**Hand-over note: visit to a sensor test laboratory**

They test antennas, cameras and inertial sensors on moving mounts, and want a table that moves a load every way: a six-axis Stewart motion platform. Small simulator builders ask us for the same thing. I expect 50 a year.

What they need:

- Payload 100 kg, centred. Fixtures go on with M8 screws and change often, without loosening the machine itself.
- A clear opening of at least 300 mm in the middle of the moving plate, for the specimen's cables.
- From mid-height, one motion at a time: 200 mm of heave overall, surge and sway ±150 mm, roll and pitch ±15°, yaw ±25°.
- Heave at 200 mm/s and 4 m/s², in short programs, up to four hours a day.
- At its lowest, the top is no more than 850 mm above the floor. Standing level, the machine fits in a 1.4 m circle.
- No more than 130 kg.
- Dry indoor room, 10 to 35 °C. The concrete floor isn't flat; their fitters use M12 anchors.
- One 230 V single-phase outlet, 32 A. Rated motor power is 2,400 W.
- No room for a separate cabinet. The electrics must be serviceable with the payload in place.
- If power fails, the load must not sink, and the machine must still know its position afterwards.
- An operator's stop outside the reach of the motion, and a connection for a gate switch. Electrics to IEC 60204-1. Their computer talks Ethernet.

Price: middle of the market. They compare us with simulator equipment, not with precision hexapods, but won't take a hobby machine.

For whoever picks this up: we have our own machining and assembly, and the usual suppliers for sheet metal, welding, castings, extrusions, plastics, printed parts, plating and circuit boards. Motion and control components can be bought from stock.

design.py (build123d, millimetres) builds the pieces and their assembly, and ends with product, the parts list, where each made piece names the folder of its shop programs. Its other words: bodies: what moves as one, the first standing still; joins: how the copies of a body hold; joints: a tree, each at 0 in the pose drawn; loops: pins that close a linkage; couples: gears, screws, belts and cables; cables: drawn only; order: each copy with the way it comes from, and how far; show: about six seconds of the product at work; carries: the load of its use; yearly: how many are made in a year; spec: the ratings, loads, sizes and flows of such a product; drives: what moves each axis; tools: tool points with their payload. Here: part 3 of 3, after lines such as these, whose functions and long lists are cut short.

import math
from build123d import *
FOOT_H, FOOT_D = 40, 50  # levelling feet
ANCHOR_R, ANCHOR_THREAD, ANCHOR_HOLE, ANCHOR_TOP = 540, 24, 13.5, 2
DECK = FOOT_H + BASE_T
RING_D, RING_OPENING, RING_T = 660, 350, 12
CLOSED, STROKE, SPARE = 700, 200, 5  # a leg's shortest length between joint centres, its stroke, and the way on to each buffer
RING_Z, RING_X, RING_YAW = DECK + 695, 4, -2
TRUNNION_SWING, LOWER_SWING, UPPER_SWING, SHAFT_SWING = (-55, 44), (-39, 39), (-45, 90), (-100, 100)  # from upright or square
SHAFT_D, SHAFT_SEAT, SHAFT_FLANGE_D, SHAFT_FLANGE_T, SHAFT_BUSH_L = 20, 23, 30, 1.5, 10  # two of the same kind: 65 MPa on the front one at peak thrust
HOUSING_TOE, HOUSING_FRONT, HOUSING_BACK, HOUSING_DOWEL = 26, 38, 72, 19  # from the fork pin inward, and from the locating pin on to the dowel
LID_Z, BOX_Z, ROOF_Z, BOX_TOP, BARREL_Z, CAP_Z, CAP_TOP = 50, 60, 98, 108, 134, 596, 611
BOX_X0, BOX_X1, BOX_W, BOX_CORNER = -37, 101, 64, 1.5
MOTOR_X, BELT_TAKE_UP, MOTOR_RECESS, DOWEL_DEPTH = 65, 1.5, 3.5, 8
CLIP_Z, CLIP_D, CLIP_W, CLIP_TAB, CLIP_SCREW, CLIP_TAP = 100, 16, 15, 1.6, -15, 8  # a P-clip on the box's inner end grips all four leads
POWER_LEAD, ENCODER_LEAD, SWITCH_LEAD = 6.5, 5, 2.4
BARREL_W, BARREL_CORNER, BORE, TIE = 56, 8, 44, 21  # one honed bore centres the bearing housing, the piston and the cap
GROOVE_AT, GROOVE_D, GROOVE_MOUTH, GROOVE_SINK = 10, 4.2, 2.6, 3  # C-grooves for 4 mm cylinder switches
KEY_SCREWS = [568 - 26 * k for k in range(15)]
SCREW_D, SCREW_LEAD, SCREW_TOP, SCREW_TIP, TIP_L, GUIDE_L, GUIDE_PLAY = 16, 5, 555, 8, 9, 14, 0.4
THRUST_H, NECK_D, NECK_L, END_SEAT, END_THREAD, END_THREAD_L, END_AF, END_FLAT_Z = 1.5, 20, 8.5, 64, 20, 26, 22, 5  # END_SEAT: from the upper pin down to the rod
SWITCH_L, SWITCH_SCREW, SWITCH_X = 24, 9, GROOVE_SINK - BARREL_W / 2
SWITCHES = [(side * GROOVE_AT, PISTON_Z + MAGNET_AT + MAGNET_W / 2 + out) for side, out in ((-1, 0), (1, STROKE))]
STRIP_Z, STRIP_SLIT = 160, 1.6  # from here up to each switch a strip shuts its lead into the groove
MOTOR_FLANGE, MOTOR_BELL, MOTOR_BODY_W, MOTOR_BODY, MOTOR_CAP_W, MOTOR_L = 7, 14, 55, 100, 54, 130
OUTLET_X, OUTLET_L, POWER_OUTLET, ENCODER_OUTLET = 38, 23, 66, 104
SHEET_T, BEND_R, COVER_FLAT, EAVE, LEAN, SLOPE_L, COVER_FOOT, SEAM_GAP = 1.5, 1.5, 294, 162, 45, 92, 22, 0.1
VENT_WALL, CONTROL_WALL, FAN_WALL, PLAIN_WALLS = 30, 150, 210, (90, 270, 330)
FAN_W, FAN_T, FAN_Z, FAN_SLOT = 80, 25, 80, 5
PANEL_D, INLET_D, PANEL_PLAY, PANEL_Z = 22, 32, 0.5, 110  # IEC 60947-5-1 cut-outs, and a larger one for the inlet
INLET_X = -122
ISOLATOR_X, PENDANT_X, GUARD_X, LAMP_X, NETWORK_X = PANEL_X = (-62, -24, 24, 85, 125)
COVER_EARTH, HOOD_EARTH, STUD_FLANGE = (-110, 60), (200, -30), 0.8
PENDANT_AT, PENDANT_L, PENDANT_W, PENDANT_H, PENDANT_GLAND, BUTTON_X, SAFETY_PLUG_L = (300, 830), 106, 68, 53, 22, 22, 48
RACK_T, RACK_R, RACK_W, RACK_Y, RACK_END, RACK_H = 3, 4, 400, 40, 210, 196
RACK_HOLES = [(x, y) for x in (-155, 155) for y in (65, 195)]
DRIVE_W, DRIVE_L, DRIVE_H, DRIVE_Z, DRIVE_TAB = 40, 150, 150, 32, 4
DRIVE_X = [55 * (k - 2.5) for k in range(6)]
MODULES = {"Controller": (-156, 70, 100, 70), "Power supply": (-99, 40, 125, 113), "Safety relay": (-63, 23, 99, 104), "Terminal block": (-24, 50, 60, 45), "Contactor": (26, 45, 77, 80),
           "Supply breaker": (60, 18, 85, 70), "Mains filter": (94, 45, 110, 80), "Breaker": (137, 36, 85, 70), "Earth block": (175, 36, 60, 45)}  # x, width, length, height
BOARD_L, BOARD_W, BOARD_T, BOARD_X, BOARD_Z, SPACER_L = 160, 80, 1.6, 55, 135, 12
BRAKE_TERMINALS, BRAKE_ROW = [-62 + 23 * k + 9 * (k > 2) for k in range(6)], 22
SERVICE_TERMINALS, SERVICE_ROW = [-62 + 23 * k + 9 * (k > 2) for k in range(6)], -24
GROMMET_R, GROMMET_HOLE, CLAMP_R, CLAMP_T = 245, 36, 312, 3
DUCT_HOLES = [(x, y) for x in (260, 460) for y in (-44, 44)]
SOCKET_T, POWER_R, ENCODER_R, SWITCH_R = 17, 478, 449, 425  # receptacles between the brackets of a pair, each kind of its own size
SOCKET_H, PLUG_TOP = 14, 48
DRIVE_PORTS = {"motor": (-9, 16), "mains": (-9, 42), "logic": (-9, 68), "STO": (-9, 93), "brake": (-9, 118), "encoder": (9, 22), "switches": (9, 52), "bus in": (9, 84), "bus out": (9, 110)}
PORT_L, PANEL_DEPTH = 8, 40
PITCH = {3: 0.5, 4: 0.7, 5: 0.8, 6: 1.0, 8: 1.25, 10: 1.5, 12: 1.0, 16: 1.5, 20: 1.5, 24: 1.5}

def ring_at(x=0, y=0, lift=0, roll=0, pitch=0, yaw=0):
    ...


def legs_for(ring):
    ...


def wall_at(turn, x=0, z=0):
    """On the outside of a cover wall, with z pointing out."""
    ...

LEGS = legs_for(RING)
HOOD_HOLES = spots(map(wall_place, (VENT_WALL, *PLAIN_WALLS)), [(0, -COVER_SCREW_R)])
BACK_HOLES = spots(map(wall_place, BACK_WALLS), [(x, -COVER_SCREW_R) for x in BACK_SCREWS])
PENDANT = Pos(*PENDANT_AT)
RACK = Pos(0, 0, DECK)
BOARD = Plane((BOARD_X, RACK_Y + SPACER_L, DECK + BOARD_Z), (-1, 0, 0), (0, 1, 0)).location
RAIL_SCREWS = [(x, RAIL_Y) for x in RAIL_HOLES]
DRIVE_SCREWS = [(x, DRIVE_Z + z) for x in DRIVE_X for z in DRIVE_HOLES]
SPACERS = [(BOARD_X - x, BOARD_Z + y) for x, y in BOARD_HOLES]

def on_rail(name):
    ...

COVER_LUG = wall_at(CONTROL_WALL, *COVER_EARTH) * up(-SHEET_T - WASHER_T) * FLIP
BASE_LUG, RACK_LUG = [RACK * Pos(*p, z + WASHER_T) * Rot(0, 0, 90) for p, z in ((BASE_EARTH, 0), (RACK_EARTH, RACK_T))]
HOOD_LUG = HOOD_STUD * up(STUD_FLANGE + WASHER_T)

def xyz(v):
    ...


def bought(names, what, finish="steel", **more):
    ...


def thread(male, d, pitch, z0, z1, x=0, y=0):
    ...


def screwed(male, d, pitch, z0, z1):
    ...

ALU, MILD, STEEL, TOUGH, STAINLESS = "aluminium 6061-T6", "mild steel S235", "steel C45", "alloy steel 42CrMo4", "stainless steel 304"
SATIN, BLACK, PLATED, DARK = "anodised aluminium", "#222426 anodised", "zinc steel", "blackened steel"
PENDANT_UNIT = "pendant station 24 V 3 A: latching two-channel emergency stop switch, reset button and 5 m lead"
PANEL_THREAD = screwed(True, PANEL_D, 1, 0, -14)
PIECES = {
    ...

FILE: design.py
    **bought("Anchor sleeve", "hollow steel levelling screw 50 x M24 x 1.5 with locknut, for an M12 anchor", "zinc steel", **screwed(True, ANCHOR_THREAD, PITCH[ANCHOR_THREAD], FOOT_H, DECK + ANCHOR_TOP)),
    **bought("Servo drive", "EtherCAT servo drive 230 V 400 W, 4 A in, 2.8 A out, 9 A peak, with 24 V logic supply, two-channel safe torque off and brake resistor", "dark grey plastic", grams=850),
    **bought("Controller", "six-axis EtherCAT motion controller 24 V 8 W", "dark grey plastic", grams=400),
    **bought("Power supply", "DIN rail power supply 230 V to 24 V 120 W", "aluminium", grams=600),
    **bought("Terminal block", "DIN rail distribution block L, N, PE, 40 A, with six fuses T10 A", "grey plastic", grams=180),
    **bought("Safety relay", "two-channel safety relay 24 V 2.5 W, with monitored reset, four force-guided contacts of 6 A and a signal contact", "yellow plastic", grams=190),
    **bought("Contactor", "contactor 230 V 40 A with mirror contact, coil 24 V 3 W with varistor", "white plastic", grams=380),
    **bought("Mains filter", "DIN rail mains filter 230 V 32 A", "steel", grams=650),
    **bought("Breaker", "two-pole circuit breaker 230 V C32", "white plastic", grams=230),
    **bought("Supply breaker", "circuit breaker 230 V C6, one pole and neutral", "white plastic", grams=115),
    **bought("Earth block", "DIN rail protective earth block, eight terminals of 6 mm2, bonded to the rail", "green plastic", grams=90),
    **bought("Rail", "top-hat rail EN 60715 35 x 7.5", "zinc steel"),
    **bought("Fan", "fan 80 x 25, 24 V 2 W", "black plastic", grams=85),
    **bought("Mains inlet", "locking mains inlet 230 V 32 A, 32 mm", "blue plastic", grams=70, **screwed(True, INLET_D, 1.5, 0, -14)),
    **bought("Inlet nut", "panel nut M32 x 1.5", "black plastic", material="PA6", **screwed(False, INLET_D, 1.5, 0, 7)),
    **bought("Mains switch", "lockable two-pole rotary mains switch 230 V 32 A, 22 mm", "black plastic", grams=90, **PANEL_THREAD),
    **bought("Pendant", PENDANT_UNIT, "yellow plastic", grams=160), **bought("Stop button", PENDANT_UNIT, "red plastic", grams=50), **bought("Reset button", PENDANT_UNIT, "blue plastic", grams=25),
    **bought("Safety socket", "M16 panel socket, 8 poles, keyed, 22 mm", grams=30, threads=[thread(True, PANEL_D, 1, 0, -14), thread(True, 16, 0.75, 4, SOCKET_H)]),
    **bought("Safety plug", "M16 plug, 8 poles, keyed", "black plastic", grams=25, **screwed(False, 16, 0.75, 5, SOCKET_H)),
    **bought("Power lamp", "LED pilot lamp 24 V 0.4 W, 22 mm", "green plastic", grams=20, **PANEL_THREAD),
    **bought("Network socket", "RJ45 panel socket, 22 mm", "black plastic", grams=25, **PANEL_THREAD),
    **bought("Panel nut", "panel nut M22 x 1", "black plastic", material="PA6", **screwed(False, 22, 1, 0, 6)),
    **bought("Earth lug", "crimp ring terminal M5", "tin", material="copper"), **bought("Earth washer", "toothed lock washer DIN 6797 A 5.3"),
    **bought("Earth stud", "weld stud ISO 13918 M5 x 10", "stainless steel", material=STAINLESS, **screwed(True, 5, PITCH[5], STUD_FLANGE, 10)),
    **bought("Cable clamp", "screw-on cable saddle with a 4.8 mm tie", "black plastic", material="PA6"),
    **bought("Grommet", "rubber grommet 36 x 30", "black rubber", material="rubber"),
    **bought("Power socket", "M17 panel socket, 6 poles, keyed, 250 V 10 A", grams=25, threads=[thread(True, 20, 1.5, 0, -9), thread(True, 17, 1, 4, SOCKET_H)]),
    **bought("Signal socket", "M12 panel socket, A-coded", grams=15, threads=[thread(True, 16, 1.5, 0, -9), thread(True, 12, 1, 4, SOCKET_H)]),
    **bought("Power plug", "M17 plug, 6 poles, keyed, 250 V 10 A", "black plastic", grams=35, **screwed(False, 17, 1, 5, SOCKET_H)),

    **bought("Signal plug", "M12 plug, A-coded", "black plastic", grams=18, **screwed(False, 12, 1, 5, SOCKET_H)),
    **bought("Switch socket", "M8 panel socket, 4 poles", grams=8, threads=[thread(True, 12, 1, 0, -9), thread(True, 8, 1, 4, SOCKET_H)]),
    **bought("Switch plug", "M8 plug, 4 poles", "black plastic", grams=9, **screwed(False, 8, 1, 5, SOCKET_H)),
    **bought("Bracket screw", "ISO4762 M6x20", DARK), **bought("Ring screw", "ISO4762 M6x16", DARK), **bought("Fork screw", "ISO4762 M6x14", DARK), **bought("Barrel screw", "ISO4762 M5x50", DARK),
    **bought("Motor screw", "ISO4762 M5x25", DARK), **bought("Cap screw", "ISO4762 M5x20", DARK), **bought("Belt cover screw", "ISO4762 M4x16", DARK),
    **bought("End screw", "ISO4762 M5x16", DARK), **bought("Gland screw", "ISO4762 M3x10", DARK), **bought("Key screw", "ISO4762 M3x6", DARK),
    **bought("Tip screw", "ISO10642 M4x12", DARK), **bought("Tension screw", "ISO10642 M3x16", DARK), **bought("Switch screw", "ISO4026 M2x4"), **bought("Earth nut", "ISO4032 M5"),
    **bought("Cover screw, Rack screw, Clamp screw, Earth screw", "ISO7380 M5x12"), **bought("Duct screw", "ISO7380 M5x10"), **bought("Drive screw", "ISO7380 M4x10"), **bought("Clip screw", "ISO7380 M4x8", DARK),
    **bought("Fan screw", "ISO7380 M4x35"), **bought("Fan nut", "ISO10511 M4"), **bought("Piston screw", "ISO4026 M4x6", DARK),
    **bought("Board screw", "ISO7380 M3x6"), **bought("Clinch nut", "CLINCH M4"), **bought("Spacer", "STANDOFF M3x12"),
    **bought("Blanking screw", "ISO4026 M8x20", "stainless steel"), **bought("Bracket dowel, Housing dowel", "ISO2338 6x16"), **bought("Fork dowel", "ISO2338 8x20"), **bought("Cover dowel", "ISO2338 4x12"),
}
PER_LEG = {"Key screw": len(KEY_SCREWS),
           **dict.fromkeys(("Bracket screw", "Fork screw", "Belt cover screw", "Barrel screw", "Gland screw", "Motor screw", "Cap screw", "Ring screw"), 4),
           **dict.fromkeys(("Bracket dowel", "Ear bush", "Trunnion", "Trunnion shim", "Pin bush", "Cover dowel", "Nut bar", "Screw bearing outer", "Screw bearing inner",
                            "Buffer", "Limit switch", "Switch screw", "Piston screw", "Wear ring", "Shaft bush"), 2)}


def of_leg(n, names):
    """Leg n's copies of these pieces; "Buffer/2" is only its second buffer."""
    copies = []
    for name, _, which in (item.partition("/") for item in names.split(", ")):
        count = PER_LEG.get(name, 1)
        copies += [f"{name}-{(n - 1) * count + k}" for k in ([int(which)] if which else range(1, count + 1))]
    return copies


def every(name, count):
    return [f"{name}-{k}" for k in range(1, count + 1)]


def put(copies, way=None, travel=30):
    return {"put": copies, **({"from": xyz(way), "travel": travel} if way else {})}


def hinge(name, on, moves, point, axis, swing=None, zero=None, now=None):
    """swing counts from the direction zero; now is where the moving link points as it stands."""
    joint = {"name": name, "type": "hinge", "on": on, "moves": moves, "at": xyz(point), "axis": xyz(axis)}
    if swing:
        zero, now = (v - axis * v.dot(axis) for v in (zero, now))
        joint["range"] = sorted(round(end - zero.get_signed_angle(now, axis)) for end in swing)
    return joint


LINKS = {
    "cross": "Cross, Trunnion, Trunnion shim, Pin bush/1",
    "cylinder": "Barrel, Lower fork, Lower pin, Fork dowel, Fork screw, Belt cover, Cover dowel, Belt cover screw, Belt box, Barrel screw, Bearing housing, Screw bearing outer, "
                "Gland, Gland screw, Buffer, Buffer plate, Belt, Motor, Motor flange, Motor screw, Nut bar, Tension screw, Lead clip, Clip screw, Key, Key screw, Breather, Port plug, "
                "Limit switch, Switch screw, Short groove cover, Long groove cover, Front cap, Guide bush, Wiper, Cap screw",
    "screw": "Ball screw, Screw bearing inner, Screw locknut, Tip guide, Tip screw, Pulley spacer, Pulley key, Screw pulley",
    "rotor": "Motor shaft, Motor pulley, End washer, End screw",
    "rod": "Rod, Piston, Piston screw, Grease nipple, Ball nut, Wear ring, Magnet band, Rod end, Swivel bush, Thrust washer",
    "fork": "Upper fork, Swivel screw, Fork pin, Pin nut",
    "shaft": "Upper shaft, Shaft shim, Shaft spacer, Shaft nut, Pin bush/2",
}
LEG_JOINS = [("Bracket dowel", "Base plate-1", "press"), ("Ear bush", "Base bracket", "press"), ("Pin bush/1", "Cross", "press"), ("Pin bush/2", "Upper shaft", "press"),
             ("Fork dowel", "Lower fork", "press"), ("Cover dowel", "Belt cover", "press"), ("Guide bush", "Front cap", "press"), ("Wiper", "Front cap", "press"),
             ("Buffer/1", "Gland", "glue"), ("Buffer/2", "Front cap", "glue"), ("Magnet band", "Piston", "glue"), ("Breather", "Barrel", "glue"),
             ("Fork pin", "Upper fork", "press"), ("Housing dowel", "Upper housing", "press"), ("Buffer plate", "Buffer/1", "glue"),
             ("Short groove cover", "Barrel", "snap"), ("Long groove cover", "Barrel", "snap"),
             ("Swivel bush", "Rod end", "press"), ("Shaft bush", "Upper housing", "press"), ("Locating pin", "Upper housing", "press")]
THRUST, SPEED, PAYLOAD = 1300, 250, 100  # the drives are limited to the motors' rated torque; the legs' parts, except the buffers, are reckoned for the motors' peak, which is 3900
UP, BACK = Vector(0, 0, 1), Vector(0, 1, 0)


def leg_steps(n, g):
    """One leg, built on the bench from its bearing housing outward. Threads without a locknut are set with threadlocker."""
    z, x, leg = g.along, g.lower_pin, lambda names: of_leg(n, names)
    piston = [put(leg("Piston")), {"put": leg("Magnet band"), "in_place": "opened"}, put(leg("Rod"), z, 40), put(leg("Piston screw/2, Grease nipple"), -x, 15)]
    barrel = [put(leg("Barrel")), put(leg("Key"), z, 420), put(leg("Key screw, Breather"), x, 12), put(leg("Limit switch"), z, 380), put(leg("Switch screw, Port plug"), -x, 10)]
    cap = [put(leg("Front cap")), put(leg("Guide bush"), -z), put(leg("Wiper"), z, 10), put(leg("Buffer/2"), -z, 10)]
    end = [put(leg("Rod end")), put(leg("Swivel bush"), -z, 50), put(leg("Thrust washer"), z, 10), put(leg("Upper fork"), z, 10), put(leg("Swivel screw"), -z, 70)]
    lid = [put(leg("Lower fork")), put(leg("Fork dowel"), z), put(leg("Belt cover"), z), put(leg("Fork screw"), -z), put(leg("Cover dowel"), z)]
    cross = [put(leg("Cross")), put(leg("Pin bush/1"), x), put(leg("Trunnion shim/1"), g.trunnion, 10), put(leg("Trunnion shim/2"), -g.trunnion, 10)]
    stand = [put(leg("Base bracket")), put(leg("Ear bush/1"), g.trunnion, 12), put(leg("Ear bush/2"), -g.trunnion, 12),  # pressed in from outside, with a block between the ears
             put([f"@cross {n}"], UP, 40), put(leg("Trunnion/1"), g.trunnion, 28), put(leg("Trunnion/2"), -g.trunnion, 28)]
    head = [put(leg("Upper housing")), put(leg("Shaft bush/1"), -g.inward), put(leg("Shaft bush/2"), g.inward), put(leg("Upper shaft"), -g.inward, 65), put(leg("Shaft shim"), g.inward, 15),
            put(leg("Shaft spacer"), g.inward, 15), put(leg("Shaft nut"), g.inward, 15), put(leg("Pin bush/2"), -g.upper_pin), put(leg("Locating pin, Housing dowel"), UP, 15), put(leg("Blanking screw"), UP, 25)]
    groups = {"piston": piston, "barrel": barrel, "cap": cap, "rod end": end, "lid": lid, "cross": cross, "stand": stand, "head": head}
    sub = lambda name, way, travel: put([f"@{name} {n}"], way, travel)
    steps = [put(leg("Bearing housing")), put(leg("Screw bearing outer/1, Screw bearing inner/1"), z, 60), put(leg("Screw bearing outer/2, Screw bearing inner/2"), z, 60),
             put(leg("Gland"), z, 45), put(leg("Gland screw"), z, 15), put(leg("Buffer/1"), z, 10), put(leg("Buffer plate"), z, 10), put(leg("Ball screw, Ball nut"), z, 115),
             put(leg("Pulley spacer"), -z, 40), put(leg("Pulley key"), x, 10), put(leg("Screw pulley"), -z, 35), put(leg("Screw locknut"), -z, 15),
             put(leg("Tip guide"), z, 15), put(leg("Tip screw"), z, 15), sub("piston", z, 400), put(leg("Piston screw/1"), -x, 15),
             {"put": leg("Wear ring"), "in_place": "opened"}, sub("barrel", z, 540), sub("cap", z, 85), put(leg("Cap screw"), z), sub("rod end", z, 45), put(leg("Belt box"), -z, 50),
             put(leg("Barrel screw"), -z, 90), put(leg("Motor, Motor flange, Motor shaft"), z, 40), put(leg("Nut bar"), -z, 45), put(leg("Motor screw"), z),
             put(leg("Belt"), -z, 40), put(leg("Motor pulley"), -z, 50), put(leg("End washer"), -z, 20), put(leg("End screw"), -z),  # with the motor slid inward, so that the belt is slack
             put(leg("Tension screw"), x, 20), put(leg("Lead clip"), -x, 20), put(leg("Clip screw"), -x, 15),  # the motor's screws are tightened once the belt is set
             sub("lid", -z, 15), put(leg("Belt cover screw"), -z), sub("head", z, 45), put(leg("Fork pin"), -g.upper_pin, 50), put(leg("Pin nut"), g.upper_pin, 15)]
    return [*[{"group": f"{name} {n}", "steps": steps} for name, steps in groups.items()], {"group": f"leg {n}", "steps": steps}]


def outward(turn):
    return Plane(wall_at(turn)).z_dir


HOOD_WALLS = sorted([*zip(PLAIN_WALLS, every("Plain wall", 3)), (VENT_WALL, "Vent wall-1")], key=lambda w: (w[0] - FAN_WALL) % 360)
PANEL_DEVICES = ["Mains inlet-1", "Mains switch-1", *every("Safety socket", 2), "Power lamp-1", "Network socket-1"]
COVER_SCREWS = every("Cover screw", len(BACK_HOLES + HOOD_HOLES))
bodies = {"frame": ["Base plate-1"], "ring": ["Top ring-1"]}
joints, loops, couples, drives = [], [], [], []
joins = [*[[a, b, "weld"] for (_, a), (_, b) in zip(HOOD_WALLS, HOOD_WALLS[1:])], *[["Cover top-1", name, "weld"] for _, name in HOOD_WALLS], ["Fan wall-1", "Control wall-1", "weld"],  # TIG corner seams, dressed
         ["Ledge-1", "Control wall-1", "weld"], ["Ledge-2", "Fan wall-1", "weld"], ["Earth stud-1", "Cover top-1", "weld"],  # spot welds and a stud weld
         *[[copy, "Drive rack-1", "press"] for copy in every("Clinch nut", len(DRIVE_SCREWS)) + every("Spacer", len(SPACERS))],
         *[[f"{name}-1", "Rail-1", "snap"] for name in MODULES]]
order = [
    {"group": "hood", "steps": [put(["Cover top-1"]), *[put([name], outward(turn)) for turn, name in HOOD_WALLS], *[put([name], -UP) for name in ("Earth stud-1", "Earth washer-4", "Earth lug-4", "Earth nut-2")]]},
    {"group": "back", "steps": [put(["Control wall-1"]), put(["Fan wall-1"], outward(FAN_WALL)), put(every("Ledge", 2), -BACK), put(["Fan-1"], -outward(FAN_WALL)),
                                 put(every("Fan screw", 4), outward(FAN_WALL), 40), put(every("Fan nut", 4), -outward(FAN_WALL)),
                                 put(PANEL_DEVICES, outward(CONTROL_WALL), 50), put([*every("Panel nut", len(PANEL_X)), "Inlet nut-1"], -outward(CONTROL_WALL), 50), put(["Earth screw-2"], outward(CONTROL_WALL)),
                                 put(["Earth washer-2"], -outward(CONTROL_WALL)), put(["Earth lug-2"], -outward(CONTROL_WALL)), put(["Earth nut-1"], -outward(CONTROL_WALL))]},
    {"group": "rack", "steps": [put(["Drive rack-1"]), put(every("Clinch nut", len(DRIVE_SCREWS)), BACK), put(every("Spacer", len(SPACERS)), -BACK), put(every("Servo drive", 6), -BACK),
                                put(every("Drive screw", len(DRIVE_SCREWS)), -BACK), put(["Interface board-1"], BACK), put(every("Board screw", len(SPACERS)), BACK)]},
    put(["Base plate-1"]), put(every("Foot", 6) + every("Anchor sleeve", 3), -UP), put(every("Cable clamp", 3), -UP), put(every("Clamp screw", 3), -UP),
    put(every("Bracket dowel", 12), UP), *[step for n, g in enumerate(LEGS, 1) for step in (*leg_steps(n, g), put([f"@stand {n}"], UP))], put(every("Bracket screw", 24), UP),
    put(every("Power socket", 6) + every("Signal socket", 6) + every("Switch socket", 6), UP), put(every("Grommet", 3), UP),
    put(every("Cable duct", 3), -UP, 40), put(every("Duct screw", 3 * len(DUCT_HOLES)), -UP), put(["@rack"], UP), put(["Rail-1"], UP), put(every("Rack screw", len(RACK_HOLES + RAIL_SCREWS)), UP),
    *[put([f"Earth {name}-1", f"Earth {name}-3"], UP) for name in ("washer", "lug", "screw")],
    put([f"{name}-1" for name in MODULES], UP, 210),
    put(["@back"], UP, 260), put(COVER_SCREWS[:len(BACK_HOLES)], UP, 260),
]
for n, g in enumerate(LEGS, 1):
    bodies |= {f"{link} {n}": of_leg(n, names) for link, names in LINKS.items()}
    bodies["ring"] += of_leg(n, "Upper housing, Shaft bush, Locating pin, Blanking screw, Housing dowel, Ring screw")
    joins += [[copy, other if other in bodies["frame"] else of_leg(n, other)[0], how] for name, other, how in LEG_JOINS for copy in of_leg(n, name)]
    out = g.length - CLOSED
    joints += [hinge(f"trunnion {n}", "frame", f"cross {n}", g.low, g.trunnion, TRUNNION_SWING, UP, g.along),
               hinge(f"lower pin {n}", f"cross {n}", f"cylinder {n}", g.low, g.lower_pin, LOWER_SWING, g.lower_pin.cross(g.trunnion), g.along),
               {"name": f"leg {n}", "type": "slide", "on": f"cylinder {n}", "moves": f"rod {n}", "at": xyz(g.low + g.along * CAP_Z), "axis": xyz(g.along), "range": [round(-out, 2), round(STROKE - out, 2)]},
               hinge(f"screw {n}", f"cylinder {n}", f"screw {n}", g.low + g.along * BARREL_Z, g.along), hinge(f"rotor {n}", f"cylinder {n}", f"rotor {n}", g.motor.position, g.along),
               hinge(f"swivel {n}", f"rod {n}", f"fork {n}", g.top - g.along * END_SEAT, g.along),
               hinge(f"upper pin {n}", f"fork {n}", f"shaft {n}", g.top, g.upper_pin, [g.hand * end for end in UPPER_SWING], g.along.cross(g.upper_pin) * g.hand, g.inward)]
    if n == 1:
        joints += [hinge("upper shaft 1", "shaft 1", "ring", g.top + g.inward * (HOUSING_FRONT + SHAFT_BUSH_L / 2), g.inward, SHAFT_SWING, g.along, UP)]
    else:  # the other five shafts are hinges like the first; each closes its loop in both of its bushes
        loops += [{"between": [f"shaft {n}", "ring"], "at": xyz(g.top + g.inward * y), "axis": xyz(g.inward)} for y in (HOUSING_FRONT + SHAFT_BUSH_L / 2, HOUSING_BACK - SHAFT_BUSH_L / 2)]
    couples += [{"follows": f"screw {n}", "drive": f"leg {n}", "ratio": -360 / SCREW_LEAD, "between": of_leg(n, "Ball screw, Ball nut"), "unit": True},
                {"follows": f"rotor {n}", "drive": f"screw {n}", "between": of_leg(n, "Screw pulley, Motor pulley"), "belt": f"Belt-{n}"}]
    drives += [{"joint": f"leg {n}", "by": of_leg(n, "Motor, Motor shaft"), "rated": THRUST, "peak": THRUST, "speed": SPEED, "brake": True}]
    order += [put([f"@leg {n}"], g.along, 40), put(of_leg(n, "Lower pin"), g.lower_pin, 50)]  # it then leans in a jig, which also holds its housing level for the ring
order += [put(["Top ring-1"], UP), put(every("Ring screw", 24), UP), put(every("Power plug", 6) + every("Signal plug", 6) + every("Switch plug", 6), UP, 15),
          *[put(of_leg(n, "Short groove cover, Long groove cover"), -g.lower_pin, 10) for n, g in enumerate(LEGS, 1)],  # once the switches are set
          put(["@hood"], -BACK, 700), put(COVER_SCREWS[len(BACK_HOLES):], UP, 100),
          put(every("Safety plug", 2), outward(CONTROL_WALL), 15), put(["Pendant-1", "Stop button-1", "Reset button-1"], UP)]


def pose(seconds, **ring):
    return {"move": {f"leg {n}": round(to.length - g.length, 2) for n, (g, to) in enumerate(zip(LEGS, legs_for(ring_at(**ring))), 1)}, "seconds": seconds}


def point(body, place, where, way):
    frame = Plane(place)
    return [body, xyz(frame.from_local_coords(where)), xyz((frame.from_local_coords(way) - frame.origin).normalized())]


def bends(d, corners):
    """Points and directions of a cable that runs straight from corner to corner, with bends of over three diameters."""
    c = [Vector(*p) for p in corners]
    ways = [(b - a).normalized() for a, b in zip(c, c[1:])]
    through = [(c[0], ways[0])]
    for corner, a, b in zip(c[1:], ways, ways[1:]):
        back = 3.4 * d * math.tan(math.radians(a.get_angle(b)) / 2)
        through += [(corner - a * back, a), (corner + b * back, b)]
    return [*through, (c[-1], ways[-1])]


def laid(d, finish, *corners):
    """A fixed cable; its corners count from the deck."""
    return {"d": d, "finish": finish, "through": [point("frame", RACK, *p) for p in bends(d, corners)]}


def on_deck(place, x=0, y=0, z=0):
    return tuple((place * Pos(x, y, z)).position - Vector(0, 0, DECK))


def lead(n, d, r, fixed, in_clip, dip, arch):
    """A lead that lies still on cylinder n as far as its clip. From there it hangs slack: down through a dip, and over an arch into its plug. In those, y counts away from the pair's middle."""
    g = LEGS[n - 1]
    moving = [*fixed, (*in_clip, dip[2]), (dip[0], -g.hand * dip[1], dip[2])]
    standing = [(arch[0], -g.hand * arch[1], arch[2]), (0, 0, arch[2]), (0, 0, PLUG_TOP)]
    through = bends(d, [on_deck(g.barrel, *p) for p in moving] + [on_deck(g.socket(r), *p) for p in standing])
    return {"d": d, "finish": FLEX, "through": [point(f"cylinder {n}" if k < 2 * len(moving) - 1 else "frame", RACK, *p) for k, p in enumerate(through)]}


def motor_lead(n, d, r, start, loop, high, low, x, dip, arch):
    """From its outlet in a loop beside the motor's flange, through the gap to the barrel, round that, and down into the clip."""
    fixed = [*start, (start[-1][0], *loop), (GAP_X, *loop), (GAP_X, loop[0], high), (GAP_X, WRAP_Y, low), (x, WRAP_Y, low), (x, 0, low)]
    return lead(n, d, r, fixed, (x, 0), dip, arch)


def switch_lead(n, y, z):
    """Down its groove, out below the groove's cover, and into the clip beside the motor's leads."""
    x, in_clip = SWITCH_X + (GROOVE_D - SWITCH_LEAD) / 2, (CLIP_X - 0.6 - math.copysign(SWITCH_LEAD / 2, y), -4.3)
    return lead(n, SWITCH_LEAD, SWITCH_R, [(x, y, z - SWITCH_L / 2), (x, y, STRIP_Z - 7), (BOX_X0, y, STRIP_Z - 14), (*in_clip, CLIP_Z + 30)], in_clip, *SWITCH_BIGHT)


def port(n, name, out=0):
    """A connector on the drive of leg n, or a point that far in front of it."""
    x, z = DRIVE_PORTS[name]
    return DRIVE_X[DRIVE_OF[n - 1]] + x, RACK_Y - DRIVE_TAB - DRIVE_L - PORT_L - out, DRIVE_Z + z


def under_deck(g, r, lane, aside=0):
    """From a socket through the duct to the grommet."""
    under, start = -38 + 6 * lane, g.socket(r) * Pos(0, -g.hand * aside)
    x, y, _ = on_deck(g.corner, GROMMET_R + 8 - 8 * lane - aside, -g.hand * (4.5 + aside))
    return on_deck(start, z=-9), on_deck(start, z=under), (x, y, under)


def feed(n, d, r, name, lane):
    """From a leg's socket to its drive."""
    *duct, (x, y, under) = under_deck(LEGS[n - 1], r, lane)
    px, py, pz = port(n, name, 34 + 9 * lane + 27 * (n in (1, 2)))
    way = [(x, y, OVER), (px, RACK_Y + 80, OVER), (px, py, OVER)] if y > 0 else [(x, y, pz), (0.88 * x, py - 25, pz), (px, py - 25, pz)]
    return laid(d, FLEX, *duct, (x, y, under), *way, *[(px, py, pz)] * (y > 0), port(n, name))


def brake_feed(n):
    """From the brake poles of a leg's power socket to its relay on the board."""
    *duct, (x, y, under) = under_deck(LEGS[n - 1], POWER_R, 0, aside=5)
    k = DRIVE_OF[n - 1]
    end, (bx, by, bz), high = header(BRAKE_TERMINALS[5 - k] + 4, BRAKE_ROW), header(BRAKE_TERMINALS[5 - k] + 4, BRAKE_ROW, 44), 182 + 4 * k
    return laid(3.5, GREY, *duct, (x, y, under), (x, y, high), *[(math.copysign(RACK_W / 2 + 15, x), by, high)] * (y < 0), (bx, by, high), (bx, by, bz), end)


def chained(d, finish, name, out):
    """Short leads that carry one connector of the drives on from each to the next."""
    at_port = lambda n, dx, out: tuple(Vector(port(n, name, out)) + Vector(dx, 0, 0))
    return [laid(d, finish, at_port(a, 3, 0), at_port(a, 3, out), at_port(b, -3, out), at_port(b, -3, 0)) for a, b in zip(ROW, ROW[1:])]


def into_chain(name, out, z):
    """Over the rack at height z, and down to that connector of the first drive."""
    x, y, low = port(ROW[0], name, out)
    return (x - 3, y, z), (x - 3, y, low), (x - 3, y + out, low)


def terminal(name, dx=0, side=1):
    """A screw terminal on a module's back (1) or front (-1) shoulder."""
    _, _, length, height = MODULES[name]
    return on_deck(on_rail(name), dx, side * (length / 2 - 10), height)


def bridge(d, finish, a, b, z, *by):
    """Up from a, across at height z, and down to b."""
    return laid(d, finish, a, (*a[:2], z), *[(*p, z) for p in by], (*b[:2], z), b)


def earth(dx, side, z, *way):
    """An earth wire: along its way, then across at height z to a terminal of its own on the earth block."""
    return laid(4, EARTH, *way, (*way[-1][:2], z), *above(terminal("Earth block", dx, side), z))


def behind(turn, x, z, depth):
    return on_deck(wall_at(turn, x, z), z=-depth)


def header(x, y, out=0):
    return on_deck(BOARD, x, y, BOARD_T + out)


def device(x, out=0, dx=0):
    return behind(CONTROL_WALL, x + dx, PANEL_Z, PANEL_DEPTH + out)


def service(k, *way):
    """A 24 V lead from one of the board's lower terminals."""
    x = SERVICE_TERMINALS[k]
    return laid(3.5, GREY, header(x, SERVICE_ROW), header(x, SERVICE_ROW, 36), (*header(x, SERVICE_ROW, 36)[:2], way[0][2]), *way)


def above(p, z):
    return (*p[:2], z), p


FLEX, GREY, MAINS, EARTH, BUS = "black rubber", "grey rubber", "brown rubber", "green rubber", "blue rubber"
DRIVE_OF, OVER, GAP_X, WRAP_Y = (1, 4, 5, 3, 2, 0), RACK_H + 11, (BARREL_W / 2 + MOTOR_X - MOTOR_BODY_W / 2) / 2, 45
OUTLET, CLIP_X = MOTOR_X + OUTLET_X, BOX_X0 - CLIP_D / 2
# Only the bights flex. They are 240 long or more, and in no mix of leg lengths is a clip over 145 from its plugs
POWER_BIGHT, ENCODER_BIGHT, SWITCH_BIGHT = ((-70, -40, 62), (-35, 30, 140)), ((-90, -15, 68), (-30, 25, 130)), ((-105, 5, 82), (-20, 20, 130))
# 230 V 32 A: inlet > mains switch > C32 breaker > filter > 40 A contactor, on 4 mm2 > terminal block, a T10 A fuse for each drive > six drives, on 1.5 mm2.
#   The 24 V supply has a branch of its own: filter > C6 supply breaker, on 4 mm2 > power supply, on 0.75 mm2.
# Earth, 4 mm2, one wire to each terminal or lug: inlet > earth block > back wall, base plate, rack, hood, filter, power supply, and terminal block > drives and motors.
#   The plate is bare under its lug and the ducts' screws.
# 24 V 5 A, 3.8 A drawn: power supply > board J1, fuse F1 > controller (J2), lamp (J3), fan (J4), the drives' logic (J5), safety relay (J6).
# Stop: pendant's button and guard socket in series, two channels > safety relay. The guard's plug is bridged until a fence switch or a rider's stop is wired to it.
#   The relay's four contacts cut both STO channels of all drives, the contactor's coil and the brake rail (back into J6); its signal contact tells the controller.
#   It closes again only on the pendant's reset button, in series with the contactor's mirror contact. Logic, bus and encoders stay alive, so no leg length is lost.
# Motor n: drive n > power socket n > power lead, 4 x 0.5 + 2 x 0.25 mm2. Its brake (0.3 A): brake rail > relay K1 to K6 > poles 3 and 4 of J7 to J12 > power socket n.
#   Drive n's brake output (30 V, 50 mA) works that relay by poles 1 and 2, so either the drive or the safety relay closes the brake.
#   The relay's coil (8 mA) has a flywheel diode, and hangs on the 24 V that stays on; only its contact is on the brake rail.
# Encoder n (5 V): drive n > M12 signal socket > encoder lead. Limit switches of leg n (24 V): drive n's inputs > M8 switch socket > two switch leads in one plug.
# Host: network socket > controller > EtherCAT from drive to drive.
cables = []
for n, g in enumerate(LEGS, 1):
    cables += [
        motor_lead(n, POWER_LEAD, POWER_R, [(OUTLET - 5, 0, BOX_TOP + POWER_OUTLET), (OUTLET - 5, 0, 158)], (-42, 122), 183, 132, CLIP_X + ENCODER_LEAD / 2, *POWER_BIGHT),
        motor_lead(n, ENCODER_LEAD, ENCODER_R, [(OUTLET, 0, BOX_TOP + ENCODER_OUTLET + 8), (OUTLET + 7, 0, BOX_TOP + ENCODER_OUTLET), (OUTLET + 7, 0, 154)], (-48, 114), 195, 140,
                   CLIP_X - POWER_LEAD / 2, *ENCODER_BIGHT),
        *[switch_lead(n, y, z) for y, z in SWITCHES],
        feed(n, 6, POWER_R, "motor", 0), feed(n, 5, ENCODER_R, "encoder", 1), feed(n, 4, SWITCH_R, "switches", 2), brake_feed(n),
    ]
    k = DRIVE_OF[n - 1]
    block, brake = terminal("Terminal block", 8 * (k - 2.5), -1), header(BRAKE_TERMINALS[5 - k] - 4, BRAKE_ROW, 30)
    cables += [laid(5, MAINS, block, (*block[:2], OVER + 8), (*port(n, "mains", 28)[:2], OVER + 8), port(n, "mains", 28), port(n, "mains")),
               laid(4, GREY, header(BRAKE_TERMINALS[5 - k] - 4, BRAKE_ROW), brake, (*brake[:2], OVER - 6), (*port(n, "brake", 18)[:2], OVER - 6), port(n, "brake", 18), port(n, "brake"))]
ROW = sorted(range(1, 7), key=lambda n: DRIVE_OF[n - 1])
cables += [
    *[laid(4, BUS, port(a, "bus out"), port(a, "bus out", 22), port(b, "bus in", 22), port(b, "bus in")) for a, b in zip(ROW, ROW[1:])],
    laid(4, BUS, *above(terminal("Controller", 0, -1), OVER)[::-1], (*port(ROW[0], "bus in", 40)[:2], OVER), port(ROW[0], "bus in", 40), port(ROW[0], "bus in")),
    laid(4, BUS, device(NETWORK_X), device(NETWORK_X, 25), *above(terminal("Controller", 20), PANEL_Z + 45)),
    laid(8, MAINS, device(INLET_X), device(INLET_X, 28), device(ISOLATOR_X, 28, -5), device(ISOLATOR_X, 0, -5)),
    laid(8, MAINS, device(ISOLATOR_X, 0, 5), device(ISOLATOR_X, 30, 5), terminal("Breaker", 10)),
    bridge(8, MAINS, terminal("Breaker", 10, -1), terminal("Mains filter", -8, -1), 120),
    bridge(8, MAINS, terminal("Mains filter", -13.5), terminal("Contactor"), 120),
    bridge(8, MAINS, terminal("Contactor", -8, -1), terminal("Terminal block", -15), 120),
    bridge(8, MAINS, terminal("Mains filter"), terminal("Supply breaker", 0, -1), 120),
    bridge(4, MAINS, terminal("Supply breaker"), terminal("Power supply"), 146, (40, 140), (-80, 140)),
    service(0, *above(terminal("Power supply", 0, -1), 146)),
    service(1, *above(terminal("Controller", 20, -1), 166)),
    service(2, (device(LAMP_X, 40)[0], 150, 160), device(LAMP_X, 25), device(LAMP_X)),
    service(3, (*behind(FAN_WALL, 0, FAN_Z, 60)[:2], 156), behind(FAN_WALL, 0, FAN_Z + 39, 50), behind(FAN_WALL, 0, FAN_Z + 39, SHEET_T + FAN_T)),
    service(4, *into_chain("logic", 52, OVER + 14)), *chained(3.5, GREY, "logic", 13),
    service(5, *above(terminal("Safety relay", 7, -1), 140)),
    laid(3.5, GREY, *above(terminal("Safety relay", 0, -1), OVER + 4)[::-1], *into_chain("STO", 46, OVER + 4)), *chained(3.5, GREY, "STO", 13),
    bridge(3.5, GREY, terminal("Safety relay", -7, -1), terminal("Controller", -20, -1), 176),
    bridge(4, GREY, terminal("Safety relay", 7), terminal("Contactor", 14, -1), 134),
    *[laid(5, GREY, device(x), device(x, 14), (*device(x, 34)[:2], z), *above(terminal("Safety relay", dx), z)) for x, dx, z in ((PENDANT_X, -7, 160), (GUARD_X, 0, 153))],
    laid(6, FLEX, behind(CONTROL_WALL, PENDANT_X, PANEL_Z, -SAFETY_PLUG_L), behind(CONTROL_WALL, PENDANT_X, PANEL_Z, -SAFETY_PLUG_L - 22), behind(CONTROL_WALL, PENDANT_X, 3, -SAFETY_PLUG_L - 40),
         behind(CONTROL_WALL, PENDANT_X, 3, -170), behind(CONTROL_WALL, PENDANT_X, 3 - DECK, -220), on_deck(PENDANT, -170, -120, 3), on_deck(PENDANT, -150, 0, PENDANT_H / 2),
         on_deck(PENDANT, -PENDANT_L / 2 - PENDANT_GLAND, 0, PENDANT_H / 2)),
    earth(13.5, 1, 80, device(INLET_X, 0, -8), device(INLET_X, 16, -8)),
    earth(4.5, 1, 90, on_deck(COVER_LUG, 18, 0, 2), on_deck(COVER_LUG, 32, 0, 2)),
    earth(13.5, -1, 72, on_deck(BASE_LUG, 18, 0, 2), on_deck(BASE_LUG, 40, 0, 2)),
    earth(4.5, -1, 72, on_deck(RACK_LUG, 18, 0, 2), on_deck(RACK_LUG, 32, 0, 2)),
    earth(-4.5, -1, 90, *[on_deck(HOOD_LUG, *p) for p in ((18, 0, 2), (36, 0, 2), (36, 10, 200), (-10, 30, 200), (-10, 35, 50), (-50, 40, 50), (-50, 45, 210), (110, 50, 210))]),  # long enough to draw the hood right out
    earth(-13.5, -1, 134, terminal("Terminal block", 12)),
    bridge(4, EARTH, terminal("Mains filter", 13.5), terminal("Earth block", -13.5), 106, (125, 155)),
    bridge(4, EARTH, terminal("Power supply", 13.5), terminal("Earth block", -4.5), 146, (80, 200)),
]

product = {
    "name": "Six-axis Stewart motion platform",
    "yearly": 50,
    "pieces": PIECES, "bodies": bodies, "joins": joins, "joints": joints, "loops": loops, "couples": couples, "drives": drives, "cables": cables, "order": order,
    "tools": [{"on": "Top ring-1", "at": [RING_X, 0, RING_Z + RING_T], "payload_kg": PAYLOAD}],
    "carries": [{"on": ["Top ring-1"], "newtons": 10 * PAYLOAD}],
    "show": [pose(1.2, lift=190), pose(1.2, lift=90, pitch=16), pose(0.8, lift=90, roll=16), pose(0.8, lift=85, x=130), pose(0.6, lift=85, y=-130),
             pose(0.7, lift=85, yaw=20), pose(0.9, x=RING_X, yaw=RING_YAW)],
    "spec": {"grams": 110000, "volts": 230, "watts": 2400},
}
